# Long-range detection drone (multirotor)

**Who and why**
- Buyers are system integrators who fit their own sensors and sell inspection, detection and fire-watch equipment.
- They need a carrier that two people can bring in a van and fly from rough ground.

**Performance**
- Load: 30 kg.
- Ready to fly with batteries, without load: 34 kg.
- In the air: 40 minutes unloaded, 15 minutes with full load, with a tenth of the charge left.
- Takes off from a pad 3.5 m square, rotors turning.
- Lands fully loaded at 0.5 m/s sink.
- Flies in steady rain.

**Handling**
- Packs down to 1.4 × 0.9 × 0.9 m, propeller blades off.
- Apart from the blades, packing down needs no tools and no hand force over 100 N.
- Batteries change without tools; nothing lifted out weighs over 7 kg.

**What it must fit**
- Loads bolt up from below to four M6 points on 200 × 200 mm, centred under the aircraft.
- Room under them for a load 300 mm long and 400 mm high.
- Supply to the load: 24 V, 100 W, with a CAN line.

**Volume, cost and making**
- 120 a year.
- Works cost with batteries: €9,000.
- The maker is a machine shop with a small assembly hall. It has no press tools and does no carbon lay-up.

**Design reasoning**

## What the brief turns into

My mass sum comes to about 41 kg plus 1 kg of cables, over the 34 kg asked. I keep 3 kg more for a parachute and size everything at 75 kg loaded, so each of four rotors hovers at 75 × 9.81 / 4 = 184 N. For control I want twice that, 368 N. The rotor's estimated limit of 370 N becomes the arm's load case.

## The main choices

| Question | Taken | Loses |
|---|---|---|
| Rotors | Four, 1,350 mm across: 5.7 m² of disc | Six of 1,130 mm fill the 3.5 m pad with 6.0 m². That saves about 2% of hover power, but adds two hinges and up to 5.1 kg of bought parts |
| Energy | Two packs of 6.6 kg | One pack of the same energy weighs 13 kg, over the lifting limit |
| Packing down | Arms fold past each other on leaning hinges | Straight down, an 850 mm arm meets the ground 549 mm below |
| Arm lock | Over-centre latch | A screwed collar is only as tight as the crew turns it |
| Legs | Bent aluminium tube | Carbon loops are lighter, but would be bought specials; the cost aim decides |

The packs stand fore and aft of the load bay. This balances them and leaves 333 mm between their guides for the load.

## Getting the arms past each other

On upright hinges at one height, the folded front and rear tubes would lie in the same place. Each hinge therefore leans 8°: rear arms fold forward and up, front arms aft and down. Where they cross, their axes are 79 mm apart, which leaves 29 mm between 50 mm tubes. Half the lean would give 40 mm, and they would collide. One corner, turned over, serves front and rear, so four places need only two hands of corner.

Sprung clips hold the folded tubes. A disc spring gives each hinge 4 N·m of friction against 3.6 N·m from the arm's weight, so an unlatched arm stays put. Only 0.4 N·m lies between them, so each hinge's nut is set with the motor on, until the arm stays put by itself. That holds on level ground only: a slope of 1° adds up to 3.6 / sin 8° × sin 1° = 0.45 N·m, so on rough ground a hand must steady an unlatched arm.

## An arm root without play

Full thrust puts 370 N × 0.85 m = 315 N·m on the hinge. The latch pulls 3.5 kN on the side away from the pin. The sleeve bears on two pads nearer the pin, so they are pressed with 3.5 × 85 / 29 = 10 kN. I estimate that both stay shut to 1.8 times the hover thrust; near full thrust one may open slightly. How far the arm then gives, and what that does to the latch stud's fatigue life, must be worked out before release; if it is too much, the pads must stand further apart.

The latch stud has a coarse and a fine M8 thread; one turn changes the latch's length by 0.25 mm. The cam passes 7° over centre, and a sprung catch is the second lock. I estimate 7.5 kN on the hinge pin and 5.5 kN on the latch at full thrust. Hence 42CrMo4 for the pins; the hinge pin runs in bronze bushes.

The carbon tube, 50 × 46 mm, sees 370 × 750 / 3,480 = 80 MPa at the sleeve's mouth.

## Lift, torque and blades

| Each rotor | Needed | Available |
|---|---|---|
| Hover, full load | 9.3 N·m | 11 N·m rated |
| Full thrust, 2,400 rpm | 19 N·m | 25 N·m peak |

The motor drives directly, without gears, and runs on two 6002 bearings. Its stator is 20 mm high: one of 16 mm, rated 9 N·m, would fall 0.3 N·m short in loaded hover. At 2,400 rpm a blade pulls 0.21 kg × 251² × 0.30 m = 4 kN on its pivot. A steel bush clamped between hub and top plate takes this, so the pivot stays free to fold.

The packs hold 2 × 51.8 V × 30 Ah = 3.1 kWh. I estimate 3.8 kW unloaded and 8.2 kW loaded, with the parachute's weight. Packs of 25 Ah would last only 39 minutes unloaded.

## Frame, load and legs

The frame is a ladder of 20 × 60 mm box beams. At full thrust a side beam carries 370 N × 865 mm; at the screw hole in mid-span that gives about 80 MPa. The load tray hangs between the side beams and holds the four M6 nuts.

The legs splay 30° to a 750 mm track. A crossbar at each end ties them, because landing pushes the feet apart.

With the packs out, folding both arms of one end first moves the balance an estimated 344 mm from the middle. Feet that lie flat to 347 mm would leave 3 mm before it tips, so the legs kick out below the knee and the feet lie flat to 415 mm. That leaves about 70 mm, enough for a slope of 6° with the balance 0.6 m up. On steeper ground, arms must be folded one side at a time.

## How the pieces are made

At 120 sets, most metal is machined, bent or cut without tooling of its own. Dies and moulds are kept for the two extrusions, the cast sockets, the covers, the battery guides and the motor guards.

| Pieces | Material | Process and what it asks |
|---|---|---|
| Beams | 6061-T6 | One extrusion, sawn and drilled in a jig |
| Corners, root sleeves, handles, catches, hubs | 7075-T6 | Milled; cutter-sized inside radii |
| Motor mounts | 6061-T6 | Extruded section, milled |
| Hinge and latch pins, studs | 42CrMo4 | Turned, hardened, plated |
| Carriers, bells | 6061-T6 | Turned, then milled |
| Shafts, blade bushes, keepers | Stainless 303 | Turned |
| Hinge bushes, cam shoes | Phosphor bronze | Turned; milled |
| Skid loops | 6061-T6 | Bent as T4 in one plane at one radius, then aged |
| Skid sockets | A356 | Investment cast over a core |
| Tray, decks, brackets | 5052-H32 | Laser-cut, bent where needed; clinched nuts |
| Covers, panels, motor guards | ASA | Moulded; 2 mm walls, draft |
| Battery guides | PA6-GF30 | Moulded |
| Hoods, clips, battery latches | PA12 | Sintered; no mould for small runs |

Tubes, blades, stators, magnet rings, motor controllers, fuses, packs, flight controller and radio are bought.

## Wiring and rain

Each pack drops onto a floating socket over a power board. The board sits under a hood with slit rubber seals. Tie leads through the side beams join the boards. Two power leads and a signal lead cross each hinge in a 15 mm conduit, with slack coiled inside the tube.

Plus terminals are M5 and minus M6, so the lugs can't be swapped. The receiver's stop line shuts a gate in all four throttle lines.

A short in a motor's feed could set the lead on fire. Each feed therefore has a 125 A fuse, soldered to its power board; the motor's peak is 110 A. Whether the fuse breaks a dead short across both packs is to be tested.

## Building and servicing

1. Bond and screw beams and corners in a jig; add guides, tray and legs.
2. Fit decks, power boards, hoods and lower covers.
3. Build each arm complete with its motor, then pin it to its corner and set the latch.
4. Close the covers, then fit clips, propellers and packs.

Bullet plugs let a motor or its controller be changed alone.

## Check against the brief

| Target | Verdict |
|---|---|
| 30 kg load | To be tested: with 3 kg of parachute, lift is 4 × 370 / (75 × 9.81) = 2.0 times the weight by calculation. That is the twice I want, with nothing to spare for a heavier parachute; the tray reaches an estimated 91 MPa at 2.0 g |
| 34 kg empty | Missed: about 42 kg, and 45 kg with 3 kg of parachute. Carbon legs can't make that up, as both aluminium loops weigh only 1.6 kg: will the buyer accept the weight? |
| 40 and 15 minutes | To be tested: about 44 and 20, with 3 kg of parachute |
| 3.5 m pad | Met: 3.08 × 3.04 m |
| Packed size, blades off | Met: 1.25 × 0.78 × 0.79 m. With the packs out and the parachute in, two people lift (45 − 13) / 2 = 16 kg each |
| No tools, 100 N | No tools: met. Force to be tested: about 80 N on a greased latch |
| Batteries | Change without tools: met, two quarter-turn latches each. Weight not shown yet: 6.6 kg of the 7 kg allowed is my assumption, so the supplier's pack must be weighed before I order |
| Load points and room | Met: 333 mm long, 521 mm to the ground; the load's top needs a recess for the supply plug |
| 24 V, 100 W, CAN | Met: 150 W converter, and a CAN line from the power module to the load's socket |
| 0.5 m/s landing | To be tested, on rough ground too: the legs should take a set only above 0.7 m/s |
| Rain | To be tested |
| €9,000 | Not costed, and the parachute will add to it, as the 20 mm stators and 30 Ah packs already do; served by aluminium legs, shared corners, one beam section and sintered small parts |

Trade-offs, and what must change:
- Four rotors can't spare one. If one stops, up to 75 kg falls and nothing slows it, so a safe way down is missed. A parachute must be added, its weight, place and opening height worked out; the model that follows doesn't have it yet.
- With blades left on, the front pair sticks out beyond the packed width, and only friction holds folded blades. They must therefore come off before the drone goes into the van.

I won't release the drone without the parachute, nor before the arm's give at full thrust, the latch stud's fatigue life and the cost are worked out and the buyer accepts the weight.

design.py (build123d, millimetres) builds the pieces and their assembly, and ends with product, the parts list, where each made piece names the folder of its shop programs. Its other words: bodies: what moves as one, the first standing still; joins: how the copies of a body hold; joints: a tree, each at 0 in the pose drawn; stops: copies that meet at the end of a range; followers: pushed along until they touch; springs: their two ends; cables: drawn only; order: each copy with the way it comes from, and how far; show: about six seconds of the product at work; carries: the load of its use; yearly: how many are made in a year; spec: the ratings, loads, sizes and flows of such a product; drives: what moves each axis; tools: tool points with their payload; balances: it walks, flies, swims or balances. Part 1 of 5:

FILE: design.py
"""X runs aft from the middle of the bay, y to starboard, z up. Pieces of the two ends are drawn with +x pointing away from the bay."""
import math
from functools import cache

from build123d import *


sin = lambda degrees: math.sin(math.radians(degrees))
cos = lambda degrees: math.cos(math.radians(degrees))
tan = lambda degrees: math.tan(math.radians(degrees))
UP, DOWN = (0, 0, 1), (0, 0, -1)
SIGNS = (1, -1)
PITCH = {3: 0.5, 4: 0.7, 5: 0.8, 6: 1, 8: 1.25}  # ISO 261 coarse
CLEAR = {3: 3.4, 4: 4.5, 5: 5.5, 6: 6.6, 8: 9}  # ISO 273 medium
RELIEF = {3: 2.2, 5: 3.8, 8: 6.2}  # diameter of a thread's undercut
CLINCH = {3: (4.2, 6.3, 1.5), 4: (5.4, 7.9, 2), 6: (8.7, 11, 4)}  # self-clinching nuts: shank, body, height
STANDOFF_D = {3: 4.2, 4: 7.1}
WAVE_WASHER, WAVE_WASHER_T = {3: (3.2, 7), 4: (4.3, 9)}, 0.5  # DIN 137: bore and outside, and its thickness pressed flat
LOCK_WASHER, LOCK_WASHER_T = {3: (3.4, 7), 5: (5.4, 9), 6: (6.5, 10.8)}, 1.8  # DIN 25201 wedge-locking pairs

# Layout
MOTOR_X, MOTOR_Y, ARM_Z = 865, 845, 549  # wheelbase 2418; all four arms are alike
ARM_ANGLE, ARM_L = 50, 850  # from the x axis; hinge face to rotor axis
HINGE_LEAN, FOLD = 8, 132  # the rear arms fold up and the front arms down, so that they pass
MOTOR_CANT = 1  # about the arm, the way that helps yaw
FRONT_ROTOR_TURN = 28
JOINT_X, JOINT_Y = MOTOR_X - ARM_L * cos(ARM_ANGLE), MOTOR_Y - ARM_L * sin(ARM_ANGLE)
ARMS = [(-1, -1), (-1, 1), (1, -1), (1, 1)]  # signs of x and y
ARM_NAMES = ["front left", "front right", "rear left", "rear right"]
ENDS = (-1, 1)

# Frame beams: one extruded box section
BEAM_W, BEAM_H, BEAM_WEB, BEAM_FLANGE = 20, 60, 1.5, 3
FRAME_TOP, FRAME_BOTTOM = ARM_Z + BEAM_H / 2, ARM_Z - BEAM_H / 2
SIDE_Y, SIDE_HALF = 145, 256
END_X, END_HALF = 350, 112
BAY_X, BAY_SCREW = 224, 45  # middle of each battery bay, and the screws to both sides of it
SPIGOT_SCREWS_X = (BAY_X, 246)
RIM_SCREWS_X, RIM_SCREW_Y = (-110, 0, 110), 142
PAYLOAD_LEAD_X, LEAD_HOLE_D = 70, 9

# Corner
SPIGOT_PLAY = 0.25  # a side: it takes up the scatter of the extrusion, and is filled with epoxy in the frame's jig
SPIGOT_W, SPIGOT_H = BEAM_W - 2 * BEAM_WEB - 2 * SPIGOT_PLAY, BEAM_H - 2 * BEAM_FLANGE - 2 * SPIGOT_PLAY
SIDE_SPIGOT_X, END_SPIGOT_Y, SPIGOT_SLOT_W = 217, 56, 11.5
SIDE_SHOULDER_X, END_SHOULDER_Y = 277, 120
LINK_H, CORNER_R = 38, 6.5
HEAD_T, HEAD_H = 26, 54
CORNER_BORE, CORNER_STEP_D, SIDE_PASSAGE_D, SIDE_PASSAGE_Z = 38, 34, 11, 6.5

# Arm hinge: u along the arm, v toward the side it folds to, w along the pin
PIVOT_U, PIVOT_V, LUG_R = 6, 40, 12
FORK_PLAY, FORK_V, FORK_DEPTH = 0.3, 26, 9
EYE_H, EYE_V = 30, 30
PIN_D, PIN_JOURNAL_D, PIN_PLAY, PIN_AF, PIN_HEAD_H, PIN_THREAD, PIN_THREAD_L = 10, 14, 0.08, 16, 4, 8, 11.5
PIN_HRC = 34  # full thrust puts 315 N m on a hinge: 7.5 kN on its pin and 5.5 kN on the latch at most
HEAD_SLOT_W, HEAD_SLOT_DEPTH, HEAD_GAP = 16.4, 3, 0.5
BUSH_D, BUSH_L, BUSH_FLANGE_D, BUSH_FLANGE_T, BUSH_PRESS = 14, 10, 18, 1, 0.04
FORK_SEAT = EYE_H / 2 + BUSH_FLANGE_T
# The disc spring draws the pin's shoulder against the eye with 2 kN: 4 N m of friction, where the weight of an arm gives 3.6
DISC_D, DISC_BORE, DISC_T, DISC_CONE = 20, 10.2, 1.25, 0.2  # as fitted; free, its cone is 0.5 high
SLEEVE_D, SLEEVE_L, SLEEVE_ROOT, SLEEVE_FLOOR, SLEEVE_EAR_H, SLEEVE_LEAD_IN = 58, 100, 24, 8, 34, 0.4
# The sleeve bears on two pads near the pin, which lever the latch's 3.5 kN up to 10 kN: both stay shut to 1.8 times the hover thrust
FACE_RELIEF, PADS_V, PADS_W = 1, (5, 17), (20, 26)
BORE_LINER_L, BORE_LINER_BORE, BORE_LINER_PLAY = 6, 30, 0.3
GROMMET_T, GROMMET_NIP, GROMMET_SQUEEZE, SEAL_SLIT = 3, 0.4, 0.8, 0.6
GROMMET_U = GROMMET_NIP - BORE_LINER_L - GROMMET_T  # the step in the corner's bore
LEAD_GRIP = 0.88  # the hole in a seal, as a share of its lead
ARM_LEAD_D, BUS_D, SMALL_LEAD_D, TIE_D, CONDUIT_D = 5, 2.8, 2.4, 7, 15
ARM_LEAD_ANGLES, BUS_ANGLE = (205, -25), 90  # where the leads lie in the conduit, from the side that the arm folds away from, upward
TUBE_D, TUBE_WALL, GLUE_GAP, TUBE_PAST_MOTOR = 50, 2, 0.1, 30
CLOCKING_SCREW_U, CLOCKING_PLAY = 60, 0.1  # a screw tip in the tube clocks each of sleeve and mount to 0.15 degrees, until it is bonded or clamped

# Latch
# It is drawn just touching. Greased, and with the stud set 0.3 shorter, it pulls 3.5 kN, and the handle shuts with 80 N
LATCH_V, LATCH_EDGE_V, EAR_EDGE_V = -45, -57, -54
LONG_PIN_U, SHORT_PIN_U, LATCH_PIN_D, LONG_PIN_L, SHORT_PIN_L = -15, 35, 16, 40, 30
STUD_AF, STUD_D, STUD_FINE_PITCH, STUD_TAIL, STUD_NOSE, STUD_HEX_GAP = 10, 8, 1, 10, 12, 12.5
STUD_SWING, HANDLE_SWING, CATCH_SWING = 30, 65, 22
SLOT_W = 12.5
CAM_R, CAM_THROW, CAM_OVER, CAM_FLAT, CAM_FLAT_LEAN = 11, 3.5, 7, 10.5, 12  # the cam passes centre CAM_OVER degrees before it is shut
SHOE_T, SHOE_W, SHOE_INBOARD, SHOE_LIP, SHOE_PLAY, SHOE_SCREWS, SHOE_SCREW_L = 4, 31, 13, 1.2, 0.1, [(9.5, 11), (9.5, -11)], 16
SHOE_U = SHORT_PIN_U - CAM_R - CAM_THROW * cos(CAM_OVER)
HANDLE_L, HANDLE_W, HANDLE_CHEEK, HANDLE_CHEEK_L, HANDLE_FLOOR, HANDLE_BACK = 120, 18, 8, 56, -4.05, -8
KEEPER_U, KEEPER_AF, KEEPER_NECK, KEEPER_THREAD = 84, 12, 4.5, 3
CATCH_AT, CATCH_W, CATCH_PIN_D, CATCH_PIN_PRESS = (53, 0), 12, 3, 0.03
CATCH_BUTTON, CATCH_BUTTON_PROUD, CATCH_WINDOW, CATCH_HEEL = (-19, -7), 8.5, (-26.5, -4), -31  # along the handle, from the catch's pin
SPRING_A, SPRING_D, SPRING_WIRE, SPRING_FOOT, SPRING_L, SPRING_FREE = 66, 5, 0.5, -6.5, 12, 15.5

# Stowage clip
CLIP_X, CLIP_Z, CLIP_W, HOOK_W, HOOK_R = 212, 61.6, 14, 20, 39
CLIP_Y, CLIP_BORE, CLIP_WALL, CLIP_FOOT_T, CLIP_FOOT_HALF, CLIP_SCREWS_Z = 244, 52, 7, 6, 28, (20, -20)
CLIP_BACK, CLIP_REST, HOOK_TIP, HOOK_PIVOT_ANGLE = 165, 275, 35, 220  # degrees round the tube: the ends of the cradle, the hook's tip and its pin
HOOK_BORE, HOOK_PIVOT_OUT, HOOK_BOSS_R, HOOK_PIN_D, HOOK_PLAY, HOOK_SWING = 53.5, 16, 7, 4, 0.3, 18
HOOK_SPRING_D, HOOK_SPRING_WIRE, HOOK_SPRING_L, HOOK_SPRING_FREE = 8, 0.9, 21, 28
HOOK_SPRING_LEVER, HOOK_SPRING_ANGLE, HOOK_SPRING_SEAT = 22, 108, 3.5
RIVET_NUT_D, RIVET_NUT_L = 6, 7  # M4, as set

# Motor mount: x along the arm, origin under the rotor
MOUNT_FROM, MOUNT_TO, MOUNT_RING_FROM = -140, 36, -100
MOUNT_BORE, MOUNT_D, MOUNT_TOP, MOUNT_PLATE_T, MOUNT_NECK = 50.05, 55, 31, 4, 20
EAR_HALF, EAR_LENGTH, EAR_DEPTHS, CLAMP_SCREWS_X, CLAMP_SCREW_Z, SLIT = 8, 16, (36, 41, 41), (-92, -32, 0), -31.5, 2
MOUNT_WINDOWS_X, MOUNT_WINDOW = (-70, -16), (30, 20)
LOCK_SCREW_X, LOCK_PAD_Y, LOCK_PAD_H = -43, 29.5, 10
LEAD_WINDOW_X, LEAD_WINDOW = -120, (26, 22)
MOUNT_POCKET, MOUNT_CASE_WINDOW, MOUNT_AIR_WINDOW, MOUNT_WING_Y, MOUNT_POCKET_R = (58, 38), (36, 16), (26, 14), 25, 5.2  # under the controller and the motor

# Motor, outside
BELL_D, RING_Z, BELL_Z, BELL_TOP = 142, 49, 84, 96
# Motor, inside
STATOR_D, STATOR_BORE, STATOR_Z, STATOR_H, STATOR_TEETH, WINDING = 128, 84, 58, 20, 36, 5
RING_BORE, MAGNETS, AIR_GAP = 136, 42, 0.6
BELL_SPIGOT, BELL_BORE, BELL_CEILING, BELL_SKIN, BELL_BOSS_D, BELL_RIBS, BELL_VENTS, VENT_D = 4, 133, 86, 1.5, 48, 6, 18, 5
SHAFT_D, BEARING_D, BEARING_W, INNER_RING_D = 15, 32, 9, 20.4  # bearing 6002
BEARINGS_Z, BEARING_SEAT_D = (41, 73), 31.98  # N7
CARRIER_BASE_D, CARRIER_BASE_T, CARRIER_TUBE_D, CARRIER_TOP, CARRIER_WEB_Z, CARRIER_HOLE_R, CARRIER_HOLE_D = 94, 7, 38, 84, 56, 30, 16
MOTOR_SCREWS, CARRIER_BASE_W = [(a * 21, b * 34) for a in SIGNS for b in SIGNS], 56
PILOT_DEPTH, OUTER_SPACER_BORE, INNER_SPACER_D = 2, 28, 19
SHAFT_HEAD_D, SHAFT_HEAD_H, SHAFT_HOLLOW_D, SHAFT_HOLLOW_L, RETAINER_T = 22, 4, 9, 36, 4.5

# Motor controller
CASE_FROM, CASE_TO, CASE_HALF, CASE_R, CASE_TOP = MOUNT_FROM, -74, 45, 8, 68
CASE_X = (CASE_FROM + CASE_TO) / 2
CASE_ROOF_Z, CASE_FINS, FIN_T, FIN_PITCH = 60, 11, 2, 7.6
CASE_SCREWS = [(CASE_X + a * 25, b * 38) for a in SIGNS for b in SIGNS]
PHASE_D, PHASE_Z, PHASE_PLUGS_Y, PHASE_PIN, PHASE_GRIP = 4.4, 42, (-12, 0, 12), (6, 12), (9, 16)  # a plug's pin and grip: diameter and length

# Pod guard and lamp
GUARD_FROM, GUARD_R, GUARD_FOOT_R, GUARD_TOP, GUARD_KNEE, GUARD_BOTTOM = 10, 69, 52, 43, 6, -35
GUARD_RIBS_Y = (-48, -28, 28, 48)
GUARD_SCREWS = [(17, 24.5), (-17, 24.5)]
GUARD_NOTCH_D = CARRIER_BASE_D + 4
LAMP_Z, LAMP_D, LAMP_X, LENS_L, LENS_T, LAMP_BOARD_D, LAMP_SCREW_Y = -6, 40, 44, 18, 2, 33, 12

# Propeller
BLADE_PIVOT, BLADE_Z, ROOT_R, ROOT_T = 38, 119, 17, 8
HUB_H, HUB_D, HUB_SCREW_PCD, HUB_SCREW_SEAT, HUB_HOLLOW_D, PLATE_T, PLATE_WINDOW = 18, 54, 38, 6, 48, 7, (42, 16)
BLADE_BUSH_D, BLADE_BUSH_BORE, BLADE_BUSH_SEAT = 12, 6.2, 2
BLADE_WASHER_D, BLADE_WASHER_BORE, BLADE_WASHER_T, BLADE_PLAY = 32, 12.3, 1, 0.2
BLADE_RING_BORE, BLADE_RING_CORD, RING_GROOVE_W, RING_GROOVE_DEPTH = 22, 2, 2.8, 1.4  # an O-ring in the hub plate, squeezed by a fifth, gives the pivot its friction
BLADES_OUT = {-1: 32, 1: 4}  # folded blades point this far outboard of a front and of a rear arm
BLADE_LEAD, BLADE_LAG = 135, 144  # until a blade meets the hub plate, or the hub
# From the pivot: distance, chord, pitch angle, thickness, rise, camber
# A rotor lifts 165 N at 1620 rpm and 8.4 N m, and 370 N at 2400 rpm and 19 N m; a blade then pulls 4 kN
BLADE_ROWS = [(12, 32, 0, 7.6, 0, 0), (45, 44, 6, 7.6, 1, 0.5), (90, 66, 20, 8, 0.5, 2.5), (145, 84, 19, 8, -1, 3.5), (215, 88, 15, 7.5, -2, 4),
              (300, 80, 12, 6.5, -3, 3.6), (400, 68, 9.5, 5.5, -4, 3), (500, 53, 8, 4.4, -7, 2.4), (580, 38, 7, 3.2, -11.5, 1.6), (637, 14, 6.5, 2, -18, 0.5)]
BLADE_EDGE = 1

# Skids
SKID_D, SKID_WALL, SKID_BEND_R, SKID_SPLAY = 25, 2, 50, 30
SHEET_T = 2
LEG_X, LEG_Y, LEG_Z = 361, 84, FRAME_BOTTOM - SHEET_T
SKID_CORNERS = [(426, 157), (486, SKID_D / 2), (252, SKID_D / 2), (130, 111)]  # x and height: knee, heel, toe, arch; the heel stands out, for the balance while arms are folded
LEG_BOLTS_Y = (LEG_Y - 20, LEG_Y + 20)
SOCKET_D, SOCKET_BORE_D, SOCKET_L, SOCKET_FLOOR, SOCKET_BOLT_AT, SOCKET_BOLT_SPAN = 34, 25.5, 70, 22, 52, 36
SOCKET_HOLLOW_D, SOCKET_CAP = 19, 10  # the bore is cored to size, and a hollow runs on past the end of the leg
SOCKET_FLANGE_X, SOCKET_FLANGE_W, SOCKET_FLANGE_T, SOCKET_PAD_T, SOCKET_RIB_T = (-35, 27), 56, 5, 12, 6
CROSSBAR_Z, CROSSBAR_D, CROSSBAR_WALL = 355, 20, 2
ADAPTER_L, ADAPTER_PLUG, ADAPTER_SCREW_AT, ADAPTER_SCREW_UP = 26, 20, 9, 10
LEG_PLUG_L, LEG_PLUG_BORE, LEG_PLUG_WEB = 60, 17, 18
AERIAL_Y, AERIAL_BASE, AERIAL_WHIP, AERIAL_STUD_L = 80, (14, 22), (9, 150), 28  # base and whip: diameter and length

# Battery bays
GUIDE_W, GUIDE_BOTTOM, GUIDE_T, GUIDE_RIM, GUIDE_EAR = 115, 363, 3, 18, 16
GUIDE_WINDOWS = [(376, 442), (451, 503), (524, 568)]  # from and to; the upper pair lies behind the beam
GUIDE_WINDOW_W, GUIDE_BAR = 45, 9
GUIDE_FLARE, GUIDE_FLARE_H = 3.5, 12  # the lead-in at the top of each rim
PAD_SIZE, PAD_Y, PAD_SQUEEZE = (96, 10, 5), 123, 1.5  # two foam pads press each pack up against its latches with 130 N
BATTERY_W, BATTERY_L, BATTERY_CAP_Z, BATTERY_TOP, BATTERY_HANDLE = 107, 262, 575, 625, 24
BATTERY_Z = GUIDE_BOTTOM + GUIDE_T + PAD_SIZE[2] - PAD_SQUEEZE
PACK_VOLTS = 52
# Battery socket: it floats further than the pack has play in its guides, so that the contacts carry no side load
PLUG_X, PLUG_W, PLUG_L, PLUG_DEPTH, PLUG_GAP, PLUG_PLAY, PLUG_LEAD_IN = 297, 18, 56, 15, 1.5, 0.2, 2.5
PLUG_BLADE, PLUG_BLADE_Y, PLUG_SIGNALS_Y = (3, 16, 13), 16, (-4.5, -1.5, 1.5, 4.5)
PLUG_FLOAT, PLUG_FLANGE, PLUG_POST_D, PLUG_POST_Y, PLUG_GASKET_T, PLUG_GASKET_GAP = 1.5, (20, 86, 3), 6.5, 36, 3, 2
# Battery latch: a sprung ball clicks into the bezel at both ends of its quarter turn
POST_AF, POST_JOURNAL, POST_STUD_L, TURN_T, TURN_REACH, TURN_HUB_R, TURN_GAP, TURN_PLAY, TURN_SWING = 10, 6, 12, 7, 28, 12.5, 0.5, 0.2, 90
DETENT_R, DETENT_ANGLE, DETENT_BALL_D, DETENT_SEAT_D, PIP_ANGLE, PIP_D, PIP_H = 10.5, -135, 5, 3.5, 135, 4, 2.5
DETENT_WIRE, DETENT_SPRING_L, DETENT_SPRING_FREE = 0.6, 9.5, 14

# Load tray
TRAY_HALF, TRAY_T, TRAY_Z, TRAY_Y, TRAY_LIP, LOAD_POINT = 148, 2.5, 521, 133.5, 22, 100
PAYLOAD_SOCKET_AT, PAYLOAD_SOCKET_D, PAYLOAD_SOCKET_HOLE, PAYLOAD_NUT_H = (PAYLOAD_LEAD_X, 0), 16, 16.5, 4

# Wells, decks and avionics
BOARD_T = 1.6
WELL_FROM, WELL_HALF, WELL_LIP, WELL_LEAD_HOLE, WELL_LEAD_HOLE_D = 282.5, 122, 24, (331, 115.5), 6
POWER_X, POWER_SIZE, POWER_STANDOFF = 310, (42, 160), 10
POWER_Z = LEG_Z + POWER_STANDOFF
POWER_SCREWS = [(a * 16, b * 30) for a in SIGNS for b in SIGNS]
# Screw terminals, plus and then minus; an arm's pair stands at each end of the board
PACK_TERMINALS, TIE_TERMINALS, ARM_TERMINALS, POWER_AUX_PLUG = [(-12, 50), (-12, -50)], [(0, 9), (13, -9)], [(0, 70), (13, 53)], (-14, -72)
TERMINAL_H, LUG_Z = 14, 539
FUSE_SIZE, FUSES = (10, 16, 5), [(0, 32), (0, -32)]  # one for each arm, under the leads
PACK_PINS, TERMINAL_PINS, TERMINAL_PITCH, TERMINAL_PIN_D = 6, 5, 2.54, 1.5  # pins along each side of a pack's terminal, and of the others
HOOD_FROM, HOOD_TO, HOOD_HALF, HOOD_TOP, HOOD_WALL, HOOD_SCREWS = 286.7, 339.5, 96, 563, 1.5, [(295, 85), (295, -85), (335, 45), (335, -45)]
KEY_HOLE_D, KEY_HOLES = 11, [(POWER_X + x, y) for x, y in PACK_TERMINALS]  # in the hood's roof, for the screws of the socket's tails
SEAL_T, SEAL_RIM, SEAL_UPPER_Z, SEAL_TIE_X = 3, 2.5, 552, 316.5
DECK_FROM, DECK_WINDOW_X = END_X - BEAM_W / 2, 428
MODULE_X, MODULE_SIZE, MODULE_STANDOFF = 392, (56, 96), 8
MODULE_SCREWS = [(a * 23, b * 30) for a in SIGNS for b in SIGNS]
MODULE_PLUGS = {"supply": (-22, 0), "front left": (-19, 41), "front right": (-19, -41), "rear left": (-8, 41), "rear right": (-8, -41), "radar": (3.5, 41),
                "front pack": (14, 41), "rear pack": (3, -41), "controller": (22, 14), "receiver": (15, -12), "payload": (23, -14)}
PILOT_X, PILOT_SIZE, RECEIVER_SIZE, CONVERTER_SIZE = 457, (42, 60, 20), (30, 44, 14), (36, 46, 22)
CONVERTER_SCREWS = [(a * 13, b * 18) for a in SIGNS for b in SIGNS]
BRACKET_T, BRIDGE_H, BRIDGE_W, BRIDGE_HALF, BRIDGE_FOOT, ANTENNA = 1.5, 34, 30, 36, 16, (44, 12)

# Covers: heights from the top of the frame
WALL, DRAFT = 2, 1.5
BAY_END, BAY_HALF, BAY_FROM = 280, 132.5, 166
NOTCH_X, NOTCH_HALF = 310, 36
BAND_H, SKIRT, SKIRT_FROM, RAIL_H, RAIL_HALF, RAIL_END = 22, 5, 366, BATTERY_TOP - TURN_GAP - FRAME_TOP, 158, 292
SHOULDER = [(BAY_FROM, 160, 4), (308, 160, 20), (376, 116, 40), (417, 85, 40)]  # x, half width, radius
FRONT_PLAN, REAR_PLAN = SHOULDER + [(520, 66, 25), (535, 36, 20)], SHOULDER + [(488, 66, 25), (504, 36, 20)]
# Domes: x, half width, height
FRONT_DOME = [(285, 121, 69), (315, 121, 69), (345, 118, 69), (372, 111, 69), (395, 96, 69), (417, 81, 68), (450, 73, 63), (476, 68, 56),
              (500, 62, 47), (515, 55, 40), (525, 44, 33), (531, 28, 23)]
REAR_DOME = [(335, 118, 54), (355, 116, 54), (374, 110, 54), (395, 96, 54), (417, 81, 52), (440, 74, 48), (462, 68, 42), (480, 60, 36), (492, 48, 30), (500, 28, 23)]
FRONT_WEDGE, REAR_WEDGE = [(274, 122, 88), (342, 119, 67)], [(274, 122, 84), (320, 120, 55), (362, 116, 54.5)]
FRONT_SEAM = [(295, 10), (600, 10), (600, 100), (350, 100), (321, 41), (296, 41)]  # x, z round what belongs to the orange cover
REAR_SEAM = [(322, -20), (600, -20), (600, 100), (355, 100), (352, BAND_H), (324, BAND_H)]
SEAM_GAP = 0.3
COVER_SCREW, WELL_D, BOSS_D = (400, 76), 10, 8.5
SCALLOP_W, SCALLOP_Z = 14, 33  # each screw well opens to the side from this height up
FRONT_LEDGE = [(297, 127, 3), (346, 124, 20), (371, 106, 4)]  # a step along the front cover, up to the same height
# Lower covers: height, and the half outline there
FRONT_TUB = [(0, [(391, 68, 6), (500, 60, 25), (528, 34, 16)]), (-56, [(393, 66, 6), (496, 58, 25), (520, 32, 16)]), (-73, [(395, 61, 6), (486, 53, 25), (507, 29, 16)])]
REAR_TUB = [(0, [(391, 68, 6), (474, 60, 25), (497, 34, 16)]), (-56, [(393, 66, 6), (470, 58, 25), (491, 32, 16)]), (-87, [(395, 61, 6), (454, 53, 25), (472, 29, 16)])]
AERIAL_LEAD_HOLE, TUB_VENTS_X, TUB_VENT = (404, 22), (410, 418, 426, 434), (3, 44)
FRONT_TUB_SCREWS, REAR_TUB_SCREWS = [(410, 44), (410, -44), (486, 30), (486, -30)], [(410, 44), (410, -44), (450, 34), (450, -34)]
RIM_HALF, RIM_Y, RIM_LOW, RIM_HIGH, RIM_RISE_FROM, RIM_LIP, RIM_POST_X, RIM_POST_Z = 165, 161, 69, 86, 105, 3, 152, 34
LINER_X, LINER_Y, LINER_OPENING = 147, 147.5, (134, 132)
PANEL_Y, PANEL_BOTTOM, PANEL_CORNER = SIDE_Y + BEAM_W / 2, -59, 12
PANEL_FACE = [(-64, 162), (-52, 168), (20, 168), (26, 165), (36, 164), (39, 162), (92, 160)]  # z, y
PANEL_FACET = 3.5  # how far the upper corners fall away, from where the rim begins to rise
PANEL_SCREWS = [(-120, 16), (120, 16), (-60, 50), (60, 50)]

# Camera and radar brackets
NOSE_DROP, NOSE_BACK_X, NOSE_FRONT_X, NOSE_LEAN, NOSE_LEG, NOSE_SCREWS = 22, 498, 528, 14, 34, [(470, 13), (470, -13)]
CAMERA_SIZE, CAMERA_SCREW_Y = (36, 32, 11), 13
RADAR_SIZE, RADAR_DROP, RADAR_SHADE, RADAR_SCREW_Y, RADAR_BAR_SCREW_Y = (13, 64, 38), 27, 21, 24, 46


# Drawing aids

def outline(corners, plane=Plane.XY):
    """A face through corners (x, y) or (x, y, radius)."""
    points, runs, edges = [Vector(c[0], c[1]) for c in corners], [], []
    for k, (corner, here) in enumerate(zip(corners, points)):
        radius = corner[2] if len(corner) > 2 else 0
        if not radius:
            runs.append([here])
            continue
        back, on = (points[k - 1] - here).normalized(), (points[(k + 1) % len(points)] - here).normalized()
        half = back.get_angle(on) / 2
        runs.append([here + back * radius / tan(half), here + (back + on).normalized() * (radius / sin(half) - radius), here + on * radius / tan(half)])
    for run, following in zip(runs, runs[1:] + runs[:1]):
        if len(run) == 3:
            edges.append(Edge.make_three_point_arc(*run))
        if (following[0] - run[-1]).length > 1e-6:
            edges.append(Edge.make_line(run[-1], following[0]))
    return plane * Face(Wire(edges))


def inset(corners, by):
    """An anticlockwise outline with each side moved inward."""
    points, moved = [Vector(c[0], c[1]) for c in corners], []
    for k, (corner, here) in enumerate(zip(corners, points)):
        into, out = (here - points[k - 1]).normalized(), (points[(k + 1) % len(points)] - here).normalized()
        left, right = Vector(-into.Y, into.X), Vector(-out.Y, out.X)
        there = here + (left + right) * by / (1 + left.dot(right))
        radius = max(corner[2] - math.copysign(1, into.cross(out).Z) * by, 0.6) if len(corner) > 2 and corner[2] else 0
        moved.append((there.X, there.Y, radius))
    return moved


def both_sides(half):
    """The whole outline, anticlockwise, from its half on +y."""
    return [(c[0], -c[1], *c[2:]) for c in half] + half[::-1]


def oblong(x0, x1, y0, y1, radius=0):
    return [(x0, y0, radius), (x1, y0, radius), (x1, y1, radius), (x0, y1, radius)]


def prism(corners, start, end, plane=Plane.XY, mode=Mode.ADD):
    extrude(outline(corners, plane.offset(start)), amount=end - start, dir=plane.z_dir, mode=mode)


def stacked(levels, plane=Plane.XY, mode=Mode.ADD):
    """A drafted body through (height, outline) levels."""
    loft([outline(corners, plane.offset(height)) for height, corners in levels], ruled=True, mode=mode)


def post(d, start, end, at=(0, 0), plane=Plane.XY, d_end=None, mode=Mode.ADD):
    """A cylinder, or a cone, square to the plane."""
    seat = Plane(plane.from_local_coords((*at, start)), x_dir=plane.x_dir, z_dir=plane.z_dir)
    add(Solid.make_cone(d / 2, d_end / 2, end - start, seat) if d_end else Solid.make_cylinder(d / 2, end - start, seat), mode=mode)


def chamfered(profile):
    """The corners (r, z) of a turned profile, in which (r, z, c) has a chamfer c."""
    points, corners = [Vector(p[0], p[1]) for p in profile], []
    for k, (corner, here) in enumerate(zip(profile, points)):
        ends = [here + (points[(k + way) % len(points)] - here).normalized() * corner[2] for way in (-1, 1)] if len(corner) > 2 else [here]
        corners += [(end.X, end.Y) for end in ends]
    return corners


def turned(profile, mode=Mode.ADD):
    revolve(outline(chamfered(profile), Plane.XZ), Axis.Z, mode=mode)


def ring_profile(bore, d, length, chamfer=0.3):
    return [(bore / 2, 0, chamfer), (d / 2, 0, chamfer), (d / 2, length, chamfer), (bore / 2, length, chamfer)]


def hexagon(across, turn=0):
    return [(across / 2 / cos(30) * cos(60 * k + turn), across / 2 / cos(30) * sin(60 * k + turn)) for k in range(6)]


def on_circle(radius, count, first=0):
    return [(radius * cos(first + 360 * k / count), radius * sin(first + 360 * k / count)) for k in range(count)]


def hole(at, along, d, depth, **more):
    """A drilled hole; more: ream=True, flat=True for a flat floor, through=True."""
    return dict(at=Vector(at), along=Vector(along).normalized(), d=d, depth=depth, **more)


def tapped(at, along, size, length, through=False, pitch=None):
    """A tapped hole; a blind one is drilled three pitches deeper than its thread."""
    pitch = pitch or PITCH[size]
    return hole(at, along, round(size - pitch + 0.01, 1), length + 3 * pitch * (not through), tap=size, length=length, pitch=pitch, through=through)


def drill(holes):
    for h in holes:
        seat = Plane(h["at"], z_dir=h["along"])
        post(h["d"], -0.5, h["depth"], plane=seat, mode=Mode.SUBTRACT)
        if "tap" in h:
            post(h["tap"], -0.5, h["length"], plane=seat, mode=Mode.SUBTRACT)


def flat_piece(corners, t, holes=()):
    with BuildPart() as piece:
        prism(corners, 0, t)
        drill([hole((x, y, t), DOWN, d, t) for x, y, d in holes])
    return piece.part


def threads(holes):
    return [{"male": False, "d": h["tap"], "pitch": h["pitch"], "from": h["at"], "to": h["at"] + h["along"] * h["length"]} for h in holes if "tap" in h]


def male(d, start, end, pitch=None):
    return {"male": True, "d": d, "pitch": pitch or PITCH[d], "from": [0, 0, start], "to": [0, 0, end]}


def bent_strip(path, t, radius):
    """The section of sheet whose right-hand face follows the path, with the same inside radius at each bend."""
    points, right, left = [Vector(*p) for p in path], [], []
    for k, here in enumerate(points):
        into = (here - points[k - 1] if k else points[1] - here).normalized()
        out = (points[k + 1] - here).normalized() if k + 1 < len(points) else into
        a, b, turn = Vector(-into.Y, into.X), Vector(-out.Y, out.X), into.cross(out).Z
        there = here + (a + b) * t / (1 + a.dot(b))
        radii = (0, 0) if abs(turn) < 1e-6 else (radius + t, radius) if turn > 0 else (radius, radius + t)
        right.append((here.X, here.Y, radii[0]))
        left.append((there.X, there.Y, radii[1]))
    return right + left[::-1]


def pointing(at, way, x_dir=None):
    """The place of a piece whose z axis points that way."""
    return Plane(Vector(at), x_dir=x_dir, z_dir=Vector(way)).location


def hinge_plane(sx, sy):
    """u, v and w of one arm, from the middle of its hinge face."""
    u = Vector(sx * cos(ARM_ANGLE), sy * sin(ARM_ANGLE), 0)
    v = Vector(-sx * sin(ARM_ANGLE) * cos(HINGE_LEAN), sy * cos(ARM_ANGLE) * cos(HINGE_LEAN), sx * sin(HINGE_LEAN))
    return Plane((sx * JOINT_X, sy * JOINT_Y, ARM_Z), x_dir=u, z_dir=u.cross(v))


def pod_plane(sx, sy):
    level = Plane((sx * MOTOR_X, sy * MOTOR_Y, ARM_Z), x_dir=hinge_plane(sx, sy).x_dir, z_dir=UP)
    return Plane(level.location * Rot(sx * sy * MOTOR_CANT, 0, 0))


ACROSS = Plane((0, 0, 0), x_dir=(1, 0, 0), z_dir=(0, -1, 0))  # sketches in x and z


# Frame

BEAM_OUTSIDE = oblong(-BEAM_W / 2, BEAM_W / 2, -BEAM_H / 2, BEAM_H / 2, 1)
BEAM_INSIDE = oblong(BEAM_WEB - BEAM_W / 2, BEAM_W / 2 - BEAM_WEB, BEAM_FLANGE - BEAM_H / 2, BEAM_H / 2 - BEAM_FLANGE, 0.4)
# The side beam's +y web faces outward
SIDE_BEAM_HOLES = [
    *[hole((sx * x, 0, s * BEAM_H / 2), (0, 0, -s), CLEAR[5], BEAM_FLANGE, through=True) for x in SPIGOT_SCREWS_X for sx in SIGNS for s in SIGNS],
    *[tapped((sx * (BAY_X - BAY_SCREW), 0, s * BEAM_H / 2), (0, 0, -s), 4, BEAM_FLANGE, through=True) for sx in SIGNS for s in SIGNS],
    *[tapped((x, RIM_SCREW_Y - SIDE_Y, BEAM_H / 2), DOWN, 4, BEAM_FLANGE, through=True) for x in RIM_SCREWS_X],
    *[hole((sx * CLIP_X, BEAM_W / 2, z), (0, -1, 0), RIVET_NUT_D, BEAM_WEB, through=True) for sx in SIGNS for z in CLIP_SCREWS_Z],
    hole((PAYLOAD_LEAD_X, -BEAM_W / 2, 0), (0, 1, 0), LEAD_HOLE_D, BEAM_WEB, through=True)]
END_BEAM_HOLES = [hole((s * y, 0, BEAM_H / 2), DOWN, CLEAR[6], BEAM_H, through=True) for y in LEG_BOLTS_Y for s in SIGNS]


def beam(half, holes):
    with BuildPart() as piece:
        prism(BEAM_OUTSIDE, -half, half, Plane.YZ)
        prism(BEAM_INSIDE, -half, half, Plane.YZ, Mode.SUBTRACT)
        drill(holes)
    return piece.part


def make_side_beam():
    return beam(SIDE_HALF, SIDE_BEAM_HOLES)


def make_end_beam():
    return beam(END_HALF, END_BEAM_HOLES)


CORNER_PLAN = Plane((-JOINT_X, -JOINT_Y, 0))  # the corner's origin is the middle of its hinge face
CORNER_HINGE = Plane((0, 0, 0), x_dir=hinge_plane(1, 1).x_dir, z_dir=hinge_plane(1, 1).z_dir)
CORNER_FACE = Plane((0, 0, 0), x_dir=CORNER_HINGE.y_dir, z_dir=CORNER_HINGE.x_dir)
CORNER_HOLES = [
    *[tapped((x - JOINT_X, SIDE_Y - JOINT_Y, s * SPIGOT_H / 2), (0, 0, -s), 5, 10.5) for x in SPIGOT_SCREWS_X for s in SIGNS],
    *[tapped((BAY_X + BAY_SCREW - JOINT_X, SIDE_Y - JOINT_Y, s * BEAM_H / 2), (0, 0, -s), 4, 11) for s in SIGNS],
    *[hole((END_X - JOINT_X, y - JOINT_Y, SPIGOT_H / 2), DOWN, CLEAR[6], SPIGOT_H, through=True) for y in LEG_BOLTS_Y]]
CORNER_PASSAGES = [hole((SIDE_SPIGOT_X - JOINT_X, SIDE_Y - JOINT_Y, s * SIDE_PASSAGE_Z), (1, 0, 0), SIDE_PASSAGE_D, SIDE_SHOULDER_X - SIDE_SPIGOT_X, through=True) for s in SIGNS]
CORNER_PIN_HOLES = [hole(CORNER_HINGE.from_local_coords((u, v, HEAD_H / 2)), -CORNER_HINGE.z_dir, d, depth, ream=True, through=True, flat=True)
                    for u, v, d, depth in ((PIVOT_U, PIVOT_V, PIN_JOURNAL_D, HEAD_H / 2 - FORK_SEAT), (PIVOT_U, PIVOT_V, PIN_D, HEAD_H), (LONG_PIN_U, LATCH_V, LATCH_PIN_D, HEAD_H))]
HEAD_SLOT = [(PIVOT_U - 11, PIVOT_V - HEAD_SLOT_W / 2, 4.2), (PIVOT_U + LUG_R + 1, PIVOT_V - HEAD_SLOT_W / 2), (PIVOT_U + LUG_R + 1, PIVOT_V + HEAD_SLOT_W / 2), (PIVOT_U - 11, PIVOT_V + HEAD_SLOT_W / 2, 4.2)]
STUD_TAIL_SWING = (STUD_TAIL - 0.6) * sin(STUD_SWING) + STUD_D / 2 * cos(STUD_SWING)  # the tail of the stud meets the end of its slot


def head_back(v):
    """A point in plan on the back of the corner's head."""
    return JOINT_X - HEAD_T * cos(ARM_ANGLE) - v * sin(ARM_ANGLE), JOINT_Y - HEAD_T * sin(ARM_ANGLE) + v * cos(ARM_ANGLE)


def open_slot(end_v):
    """The stud's slot in v and w, open to the outside."""
    return [(LATCH_EDGE_V - 1, -SLOT_W / 2), (end_v, -SLOT_W / 2, SLOT_W / 2), (end_v, SLOT_W / 2, SLOT_W / 2), (LATCH_EDGE_V - 1, SLOT_W / 2)]


@cache
def make_right_corner():
    """Joins a side beam to an end beam and carries the fork of an arm. Turned over, the rear one serves at the front."""
    side_in, side_out, end_in, end_out = SIDE_Y - SPIGOT_W / 2, SIDE_Y + SPIGOT_W / 2, END_X - SPIGOT_W / 2, END_X + SPIGOT_W / 2
    web_meets_head = (head_back(0)[0] - SIDE_SHOULDER_X) / sin(ARM_ANGLE)
    beam_meets_head = (head_back(0)[0] - end_out) / sin(ARM_ANGLE)
    with BuildPart() as piece:
        # head and lugs
        prism(both_sides([(LATCH_EDGE_V, HEAD_H / 2, 2), (PIVOT_V + LUG_R, HEAD_H / 2)]), -HEAD_T, 0, CORNER_FACE)
        lug = [(0, PIVOT_V - LUG_R), (PIVOT_U + LUG_R, PIVOT_V - LUG_R, LUG_R), (PIVOT_U + LUG_R, PIVOT_V + LUG_R, LUG_R), (0, PIVOT_V + LUG_R)]
        prism(lug, -HEAD_H / 2, HEAD_H / 2, CORNER_HINGE)
        # webs back to the beams
        prism([(SIDE_HALF, side_in), (SIDE_SHOULDER_X, side_in, 2), (*head_back(web_meets_head), CORNER_R), head_back(0), (JOINT_X - 10, JOINT_Y - 10), head_back(PIVOT_V + 8), (*head_back(PIVOT_V + 4), CORNER_R),
               (SIDE_HALF + 8, side_out, CORNER_R), (SIDE_HALF, side_out)], -LINK_H / 2, LINK_H / 2, CORNER_PLAN)
        prism([(end_in, END_HALF), (end_out, END_HALF), head_back(beam_meets_head), head_back(-20), (end_in, END_SHOULDER_Y + 2, CORNER_R)], -LINK_H / 2, LINK_H / 2, CORNER_PLAN)
        # shoulders, and the spigots that go into the beams
        prism([(SIDE_HALF, side_in), (SIDE_SHOULDER_X, side_in, 2), (SIDE_SHOULDER_X, side_out, 2), (SIDE_HALF, side_out)], -BEAM_H / 2, BEAM_H / 2, CORNER_PLAN)
        prism(oblong(end_in, end_out, END_HALF, END_SHOULDER_Y), -BEAM_H / 2, BEAM_H / 2, CORNER_PLAN)
        prism([(SIDE_SPIGOT_X, side_in, 2), (SIDE_HALF, side_in), (SIDE_HALF, side_out), (SIDE_SPIGOT_X, side_out, 2)], -SPIGOT_H / 2, SPIGOT_H / 2, CORNER_PLAN)
        prism([(end_in, END_SPIGOT_Y, 2), (end_out, END_SPIGOT_Y, 2), (end_out, END_HALF), (end_in, END_HALF)], -SPIGOT_H / 2, SPIGOT_H / 2, CORNER_PLAN)
        prism(oblong(END_X - SPIGOT_SLOT_W / 2, END_X + SPIGOT_SLOT_W / 2, LEG_BOLTS_Y[0] + 7, LEG_BOLTS_Y[1] - 7, 5.4), -BEAM_H / 2, BEAM_H / 2, CORNER_PLAN, Mode.SUBTRACT)
        # fork, stud slot, cable way, and the slot that traps the pin's head
        prism([(FORK_V, -FORK_SEAT, 4.2), (PIVOT_V + LUG_R + 1, -FORK_SEAT), (PIVOT_V + LUG_R + 1, FORK_SEAT + FORK_PLAY), (FORK_V, FORK_SEAT + FORK_PLAY, 4.2)],
              -FORK_DEPTH, PIVOT_U + LUG_R + 1, CORNER_FACE, Mode.SUBTRACT)
        prism(open_slot(LATCH_V + STUD_TAIL_SWING), -HEAD_T, 1, CORNER_FACE, Mode.SUBTRACT)
        post(CORNER_STEP_D, -HEAD_T, 1, plane=CORNER_FACE, mode=Mode.SUBTRACT)
        post(CORNER_BORE, GROMMET_U, 1, plane=CORNER_FACE, mode=Mode.SUBTRACT)
        prism(HEAD_SLOT, HEAD_H / 2 - HEAD_SLOT_DEPTH, HEAD_H / 2 + 1, CORNER_HINGE, Mode.SUBTRACT)
        drill(CORNER_HOLES + CORNER_PASSAGES + CORNER_PIN_HOLES)
    return piece.part


def make_left_corner():
    with BuildPart() as piece:
        add(make_right_corner())
        mirror(about=Plane.XZ, mode=Mode.REPLACE)
    return piece.part


TRAY_TOP = FRAME_TOP - TRAY_Z
TRAY_PATH = [(-SIDE_Y - 9, TRAY_TOP), (-TRAY_Y, TRAY_TOP), (-TRAY_Y, 0), (TRAY_Y, 0), (TRAY_Y, TRAY_TOP), (SIDE_Y + 9, TRAY_TOP)]
TRAY_LIP_PATH = [(-TRAY_HALF, TRAY_LIP), (-TRAY_HALF, 0), (TRAY_HALF, 0), (TRAY_HALF, TRAY_LIP)]
TRAY_SIDE_HALF, TRAY_LIP_HALF = TRAY_HALF - 12, TRAY_Y - 12
TRAY_WINDOWS = [oblong(*sorted((a * 9, a * 86)), *sorted((b * 16, b * 114)), 12) for a in SIGNS for b in SIGNS] + [oblong(*sorted((a * 98, a * 134)), -80, 80, 12) for a in SIGNS]
TRAY_WALL_WINDOWS = [oblong(x - 30, x + 30, 19, 42, 8) for x in (-PAYLOAD_LEAD_X, 0, PAYLOAD_LEAD_X)]
LOAD_POINTS = [(a * LOAD_POINT, b * LOAD_POINT) for a in SIGNS for b in SIGNS]
TRAY_HOLES = [hole((x, s * RIM_SCREW_Y, TRAY_TOP + TRAY_T), DOWN, CLEAR[4], TRAY_T, through=True) for x in RIM_SCREWS_X for s in SIGNS]


def make_load_tray():
    """The load interface: it hangs on both side beams and has four M6 points on 200 x 200."""
    with BuildPart() as piece:
        prism(bent_strip(TRAY_PATH, TRAY_T, TRAY_T), -TRAY_SIDE_HALF, TRAY_SIDE_HALF, Plane.YZ)
        prism(bent_strip(TRAY_LIP_PATH, TRAY_T, TRAY_T), -TRAY_LIP_HALF, TRAY_LIP_HALF, ACROSS)
        for window in TRAY_WINDOWS:
            prism(window, -1, TRAY_T + 1, mode=Mode.SUBTRACT)
        for window in TRAY_WALL_WINDOWS:
            prism(window, -SIDE_Y, SIDE_Y, ACROSS, Mode.SUBTRACT)
        drill([hole((*p, TRAY_T), DOWN, CLINCH[6][0], TRAY_T) for p in LOAD_POINTS] + [hole((*PAYLOAD_SOCKET_AT, TRAY_T), DOWN, PAYLOAD_SOCKET_HOLE, TRAY_T)] + TRAY_HOLES)
    return piece.part


LEG_BOLT_HOLES = [(END_X, s * y, CLEAR[6]) for y in LEG_BOLTS_Y for s in SIGNS]
WELL_PATH = [(WELL_FROM, WELL_LIP), (WELL_FROM, 0), (END_X + BEAM_W / 2, 0)]
WELL_HOLES = [*LEG_BOLT_HOLES, *[(POWER_X + x, y, STANDOFF_D[4]) for x, y in POWER_SCREWS], *[(*p, CLEAR[3]) for p in HOOD_SCREWS],
              *[(WELL_LEAD_HOLE[0], s * WELL_LEAD_HOLE[1], WELL_LEAD_HOLE_D) for s in SIGNS]]


def make_well_floor():
    """Closes the well between a battery and the end beam and carries the power board"""
    with BuildPart() as piece:
        prism(bent_strip(WELL_PATH, SHEET_T, SHEET_T), -WELL_HALF, WELL_HALF, ACROSS)
        drill([hole((x, y, SHEET_T), DOWN, d, SHEET_T) for x, y, d in WELL_HOLES])
    return piece.part


# The hood and its seals are drawn in place: x from the middle of the bay, heights from the floor
WELL_TOP = LEG_Z + SHEET_T
HOOD_END = 2 * HOOD_WALL + SEAL_T
SEAL_OUTLINE = oblong(HOOD_FROM + 2 * HOOD_WALL, HOOD_TO - 2 * HOOD_WALL, WELL_TOP, HOOD_TOP - 2 * HOOD_WALL)
SEAL_HOLES = [*[(POWER_X + x, LUG_Z, LEAD_GRIP * ARM_LEAD_D) for x, _ in ARM_TERMINALS], (SEAL_TIE_X, SEAL_UPPER_Z, LEAD_GRIP * TIE_D), (PLUG_X, SEAL_UPPER_Z, LEAD_GRIP * BUS_D)]
SEAL_SLITS = [oblong(x - SEAL_SLIT / 2, x + SEAL_SLIT / 2, WELL_TOP - 1, z) for x, z, _ in SEAL_HOLES]
PLUG_GASKET = oblong(-PLUG_FLANGE[0] / 2, PLUG_FLANGE[0] / 2, -PLUG_L / 2 - 2, PLUG_L / 2 + 2, 2)
PLUG_WINDOW = oblong(-5, 5, -PLUG_L / 2 + 3, PLUG_L / 2 - 3, 3)
PLUG_Z = HOOD_TOP + PLUG_GASKET_GAP
PLUG_POSTS = [(PLUG_X, s * PLUG_POST_Y) for s in SIGNS]


def make_power_hood():
    """Keeps rain and fingers off a power board and carries the battery socket; a seal lies in the groove at each end"""
    (left, _, _), _, (right, top, _), _ = SEAL_OUTLINE
    with BuildPart() as piece:
        prism(oblong(HOOD_FROM, HOOD_TO, -HOOD_HALF, HOOD_HALF, 2), WELL_TOP, HOOD_TOP)
        prism(oblong(HOOD_FROM + HOOD_WALL, HOOD_TO - HOOD_WALL, HOOD_END - HOOD_HALF, HOOD_HALF - HOOD_END), WELL_TOP, HOOD_TOP - HOOD_WALL, mode=Mode.SUBTRACT)
        prism(oblong(left + SEAL_RIM, right - SEAL_RIM, WELL_TOP, top - SEAL_RIM), -HOOD_HALF, HOOD_HALF, ACROSS, Mode.SUBTRACT)
        for s in SIGNS:
            prism(SEAL_OUTLINE, *sorted((s * (HOOD_HALF - HOOD_WALL), s * (HOOD_HALF - HOOD_WALL - SEAL_T))), ACROSS, Mode.SUBTRACT)
        for x, y in HOOD_SCREWS:
            post(7, WELL_TOP, WELL_TOP + 11, (x, y))
            prism(oblong(*sorted((x, HOOD_FROM if x < POWER_X else HOOD_TO)), y - 3.5, y + 3.5), WELL_TOP, WELL_TOP + 11)
        for at in PLUG_POSTS:
            post(PLUG_POST_D, HOOD_TOP - 6, PLUG_Z + PLUG_FLANGE[2], at)
        prism([(PLUG_X + x, y, r) for x, y, r in PLUG_WINDOW], HOOD_TOP - HOOD_WALL, HOOD_TOP, mode=Mode.SUBTRACT)
        for at in KEY_HOLES:
            post(KEY_HOLE_D, HOOD_TOP - HOOD_WALL, HOOD_TOP, at, mode=Mode.SUBTRACT)
        drill([hole((*p, WELL_TOP), UP, 2.3, 9.5) for p in HOOD_SCREWS] + [hole((*p, PLUG_Z + PLUG_FLANGE[2]), DOWN, 2.3, 9.8) for p in PLUG_POSTS])
    return piece.part


def make_lead_seal():
    """Slit from below, so that it goes over the leads once they are screwed down"""
    with BuildPart() as piece:
        add(flat_piece(SEAL_OUTLINE, SEAL_T, SEAL_HOLES))
        for slit in SEAL_SLITS:
            prism(slit, 0, SEAL_T, mode=Mode.SUBTRACT)
    return piece.part


def make_socket_gasket():
    with BuildPart() as piece:
        prism(PLUG_GASKET, 0, PLUG_GASKET_T)
        prism(PLUG_WINDOW, 0, PLUG_GASKET_T, mode=Mode.SUBTRACT)
    return piece.part


BRIDGE_SCREWS = [(PILOT_X, s * (BRIDGE_HALF + BRIDGE_FOOT - 6)) for s in SIGNS]

COVER_SCREWS = [(COVER_SCREW[0], s * COVER_SCREW[1]) for s in SIGNS]
DECK_WINDOW = oblong(DECK_WINDOW_X - 6, DECK_WINDOW_X + 6, -22, 22, 5)
FRONT_DECK_HOLES = [*LEG_BOLT_HOLES, *[(*p, CLINCH[4][0]) for p in COVER_SCREWS + FRONT_TUB_SCREWS], *[(*p, CLINCH[3][0]) for p in BRIDGE_SCREWS],
                    *[(MODULE_X + x, y, STANDOFF_D[3]) for x, y in MODULE_SCREWS]]
REAR_DECK_HOLES = [*LEG_BOLT_HOLES, *[(*p, CLINCH[4][0]) for p in COVER_SCREWS + REAR_TUB_SCREWS], *[(PILOT_X + x, y, CLEAR[3]) for x, y in CONVERTER_SCREWS]]


def deck_outline(plan):
    """Just inside the skirt of the cover, from the end beam on."""
    edge = inset(both_sides(plan), WALL + 1.2)[len(plan):][::-1]
    (x0, y0, _), (x1, y1, _) = edge[1:3]
    return both_sides([(DECK_FROM, y0 + (y1 - y0) * (DECK_FROM - x0) / (x1 - x0), 3), *edge[2:]])


def deck(plan, holes):
    with BuildPart() as piece:
        prism(deck_outline(plan), 0, SHEET_T)
        prism(DECK_WINDOW, 0, SHEET_T, mode=Mode.SUBTRACT)
        drill([hole((x, y, SHEET_T), DOWN, d, SHEET_T) for x, y, d in holes])
    return piece.part


def make_front_deck():
    return deck(FRONT_PLAN, FRONT_DECK_HOLES)


def make_rear_deck():
    return deck(REAR_PLAN, REAR_DECK_HOLES)


BRIDGE_PATH = [(-BRIDGE_HALF - BRIDGE_FOOT, 0), (-BRIDGE_HALF, 0), (-BRIDGE_HALF, BRIDGE_H), (BRIDGE_HALF, BRIDGE_H), (BRIDGE_HALF, 0), (BRIDGE_HALF + BRIDGE_FOOT, 0)]


def make_antenna_bridge():
    with BuildPart() as piece:
        prism(bent_strip(BRIDGE_PATH, BRACKET_T, BRACKET_T), -BRIDGE_W / 2, BRIDGE_W / 2, Plane.YZ)
        drill([hole((0, y, BRACKET_T), DOWN, CLEAR[3], BRACKET_T) for _, y in BRIDGE_SCREWS])
    return piece.part


# The camera bracket's origin lies on the floor of the lower cover, over the bracket's first bend
NOSE_RUN = NOSE_FRONT_X - NOSE_BACK_X
NOSE_PATH = [(NOSE_SCREWS[0][0] - NOSE_BACK_X - 6, -BRACKET_T), (-BRACKET_T, -BRACKET_T), (-BRACKET_T, -NOSE_DROP), (NOSE_RUN, -NOSE_DROP),
             (NOSE_RUN - NOSE_LEG * sin(NOSE_LEAN), NOSE_LEG * cos(NOSE_LEAN) - NOSE_DROP)]
CAMERA_SEAT = Plane((NOSE_RUN - 19 * sin(NOSE_LEAN), 0, 19 * cos(NOSE_LEAN) - NOSE_DROP), x_dir=(0, 1, 0), z_dir=(cos(NOSE_LEAN), 0, sin(NOSE_LEAN)))
CAMERA_SCREW_UP, CAMERA_LEAD_UP = 4, -6
CAMERA_HOLES = [hole(CAMERA_SEAT.from_local_coords((s * CAMERA_SCREW_Y, CAMERA_SCREW_UP, 0)), -CAMERA_SEAT.z_dir, CLINCH[3][0], BRACKET_T, through=True) for s in SIGNS]
CAMERA_LEAD_WAY = hole(CAMERA_SEAT.from_local_coords((0, CAMERA_LEAD_UP, 0)), -CAMERA_SEAT.z_dir, 6, BRACKET_T, through=True)


def make_camera_bracket():
    with BuildPart() as piece:
        prism(bent_strip(NOSE_PATH, BRACKET_T, BRACKET_T), -CAMERA_SIZE[0] / 2, CAMERA_SIZE[0] / 2, ACROSS)
        drill([hole((x - NOSE_BACK_X, y, 0), DOWN, CLEAR[3], BRACKET_T) for x, y in NOSE_SCREWS])
        drill([*CAMERA_HOLES, CAMERA_LEAD_WAY])
    return piece.part


# The radar bracket's origin lies on the back of the rear crossbar
RADAR_PATH = [(RADAR_SHADE, 17), (0, 17), (0, -RADAR_DROP)]
RADAR_BRACKET_HALF, RADAR_SCREW_Z = RADAR_BAR_SCREW_Y + 8, -18
RADAR_BRACKET_HOLES = [(s * y, z, d) for s in SIGNS for y, z, d in ((RADAR_BAR_SCREW_Y, 0, CLEAR[3]), (RADAR_SCREW_Y, RADAR_SCREW_Z, CLEAR[3]))]


def make_radar_bracket():
    with BuildPart() as piece:
        prism(bent_strip(RADAR_PATH, BRACKET_T, BRACKET_T), -RADAR_BRACKET_HALF, RADAR_BRACKET_HALF, ACROSS)
        drill([hole((0, y, z), (1, 0, 0), d, BRACKET_T) for y, z, d in RADAR_BRACKET_HOLES])
    return piece.part


# Skids: each loop lies in a plane that is splayed outward

SKID_PLANE = Plane((0, LEG_Y, LEG_Z), x_dir=(1, 0, 0), z_dir=(0, -cos(SKID_SPLAY), -sin(SKID_SPLAY)))  # the right one; its y runs up the plane
SKID_HALF = [Vector(x, (z - LEG_Z) / cos(SKID_SPLAY)) for x, z in [(LEG_X, LEG_Z), *SKID_CORNERS]]
LEG_WAY = (SKID_HALF[1] - SKID_HALF[0]).normalized()
SKID_POINTS = [SKID_HALF[0] + LEG_WAY * SOCKET_FLOOR, *SKID_HALF[1:]]
SKID_POINTS += [Vector(-p.X, p.Y) for p in SKID_POINTS[::-1]]
LEG_TOP = SKID_PLANE.from_local_coords(SKID_HALF[0])
LEG_AXIS = SKID_PLANE.from_local_coords(SKID_HALF[0] + LEG_WAY) - LEG_TOP
CROSSBAR_END = LEG_TOP + LEG_AXIS * ((CROSSBAR_Z - LEG_Z) / LEG_AXIS.Z)
ADAPTER_SCREW_WAY = (Vector(0, 1, 0) - LEG_AXIS * LEG_AXIS.Y).normalized()  # square to the leg, toward the outside
ADAPTER_SLANT = ADAPTER_SCREW_WAY.get_angle(Vector(0, 1, 0))
ADAPTER_SCREW_SEAT = CROSSBAR_END - LEG_AXIS * ADAPTER_SCREW_UP
CROSSBAR_HALF = CROSSBAR_END.Y - ADAPTER_L


def mirrored(vector, sx=1, sy=1):
    return Vector(sx * vector.X, sy * vector.Y, vector.Z)


def skid_holes():
    holes = []
    for centre, way in ((LEG_TOP + LEG_AXIS * SOCKET_BOLT_AT, -SKID_PLANE.z_dir), (ADAPTER_SCREW_SEAT, ADAPTER_SCREW_WAY)):
        for sx in SIGNS:
            outside = SKID_PLANE.to_local_coords(mirrored(centre + way * SKID_D / 2, sx))
            holes.append(hole(outside, SKID_PLANE.to_local_coords(mirrored(centre, sx)) - outside, CLEAR[5], SKID_D, through=True))
    return holes


def make_skid():
    with BuildPart() as piece:
        with BuildLine() as path:
            FilletPolyline(*SKID_POINTS, radius=SKID_BEND_R)
        with BuildSketch(Plane(SKID_POINTS[0], z_dir=LEG_WAY)):
            Circle(SKID_D / 2)
            Circle(SKID_D / 2 - SKID_WALL, mode=Mode.SUBTRACT)
        sweep(path=path.wire())
        drill(skid_holes())
    return piece.part


# The socket's origin is where the leg's axis meets its top face
SOCKET_LEG = Plane((0, 0, 0), x_dir=-SKID_PLANE.z_dir, z_dir=LEG_AXIS)
SOCKET_RIB_PLANE = Plane((0, 0, 0), x_dir=SKID_PLANE.x_dir, z_dir=SKID_PLANE.z_dir)
SOCKET_HOLES = [*[tapped((END_X - LEG_X, y - LEG_Y, 0), DOWN, 6, SOCKET_PAD_T, through=True) for y in LEG_BOLTS_Y],
                hole(SOCKET_LEG.from_local_coords((SOCKET_BOLT_SPAN / 2, 0, SOCKET_BOLT_AT)), -SOCKET_LEG.x_dir, CLEAR[5], SOCKET_BOLT_SPAN, through=True)]


@cache
def socket_core():
    bore, hollow = SOCKET_BORE_D / 2, SOCKET_HOLLOW_D / 2
    with BuildPart() as room:
        add(SOCKET_LEG.location * revolved([(0, SOCKET_CAP), (hollow, SOCKET_CAP, 3), (hollow, SOCKET_FLOOR), (bore, SOCKET_FLOOR), (bore, 2 * SOCKET_L), (0, 2 * SOCKET_L)]))
    return room.part


@cache
def socket_casting():
    with BuildPart() as piece:
        post(SOCKET_D, -SOCKET_D / 2, SOCKET_L + 5, plane=SOCKET_LEG)
        split(bisect_by=Plane(LEG_AXIS * SOCKET_L, z_dir=SOCKET_RIB_PLANE.y_dir))
        prism([(-31, 0), (-23, -26), (-14, -62), (26, -62), (27, 0)], -SOCKET_RIB_T / 2, SOCKET_RIB_T / 2, SOCKET_RIB_PLANE)
        prism(oblong(*SOCKET_FLANGE_X, -SOCKET_FLANGE_W / 2, SOCKET_FLANGE_W / 2, 6), -SOCKET_FLANGE_T, 0)
        prism(oblong(END_X - LEG_X - 7, 6, -SOCKET_FLANGE_W / 2, SOCKET_FLANGE_W / 2), -SOCKET_PAD_T, 0)
        post(12, -SOCKET_BOLT_SPAN / 2, SOCKET_BOLT_SPAN / 2, plane=Plane(LEG_AXIS * SOCKET_BOLT_AT, z_dir=SOCKET_LEG.x_dir))
        split(bisect_by=Plane.XY, keep=Keep.BOTTOM)
        add(socket_core(), mode=Mode.SUBTRACT)
    return piece.part


def make_right_socket():
    """Rear right and front left; the leg is bonded in, and a bolt through it is the second hold"""
    with BuildPart() as piece:
        add(socket_casting())
        drill(SOCKET_HOLES)
    return piece.part


def make_left_socket():
    with BuildPart() as piece:
        add(make_right_socket())
        mirror(about=Plane.XZ, mode=Mode.REPLACE)
    return piece.part


DOWN_THE_LEG = Vector(0, -LEG_AXIS.X, LEG_AXIS.Z).normalized()  # as the crossbar is drawn: along x, with -y pointing away from the bay
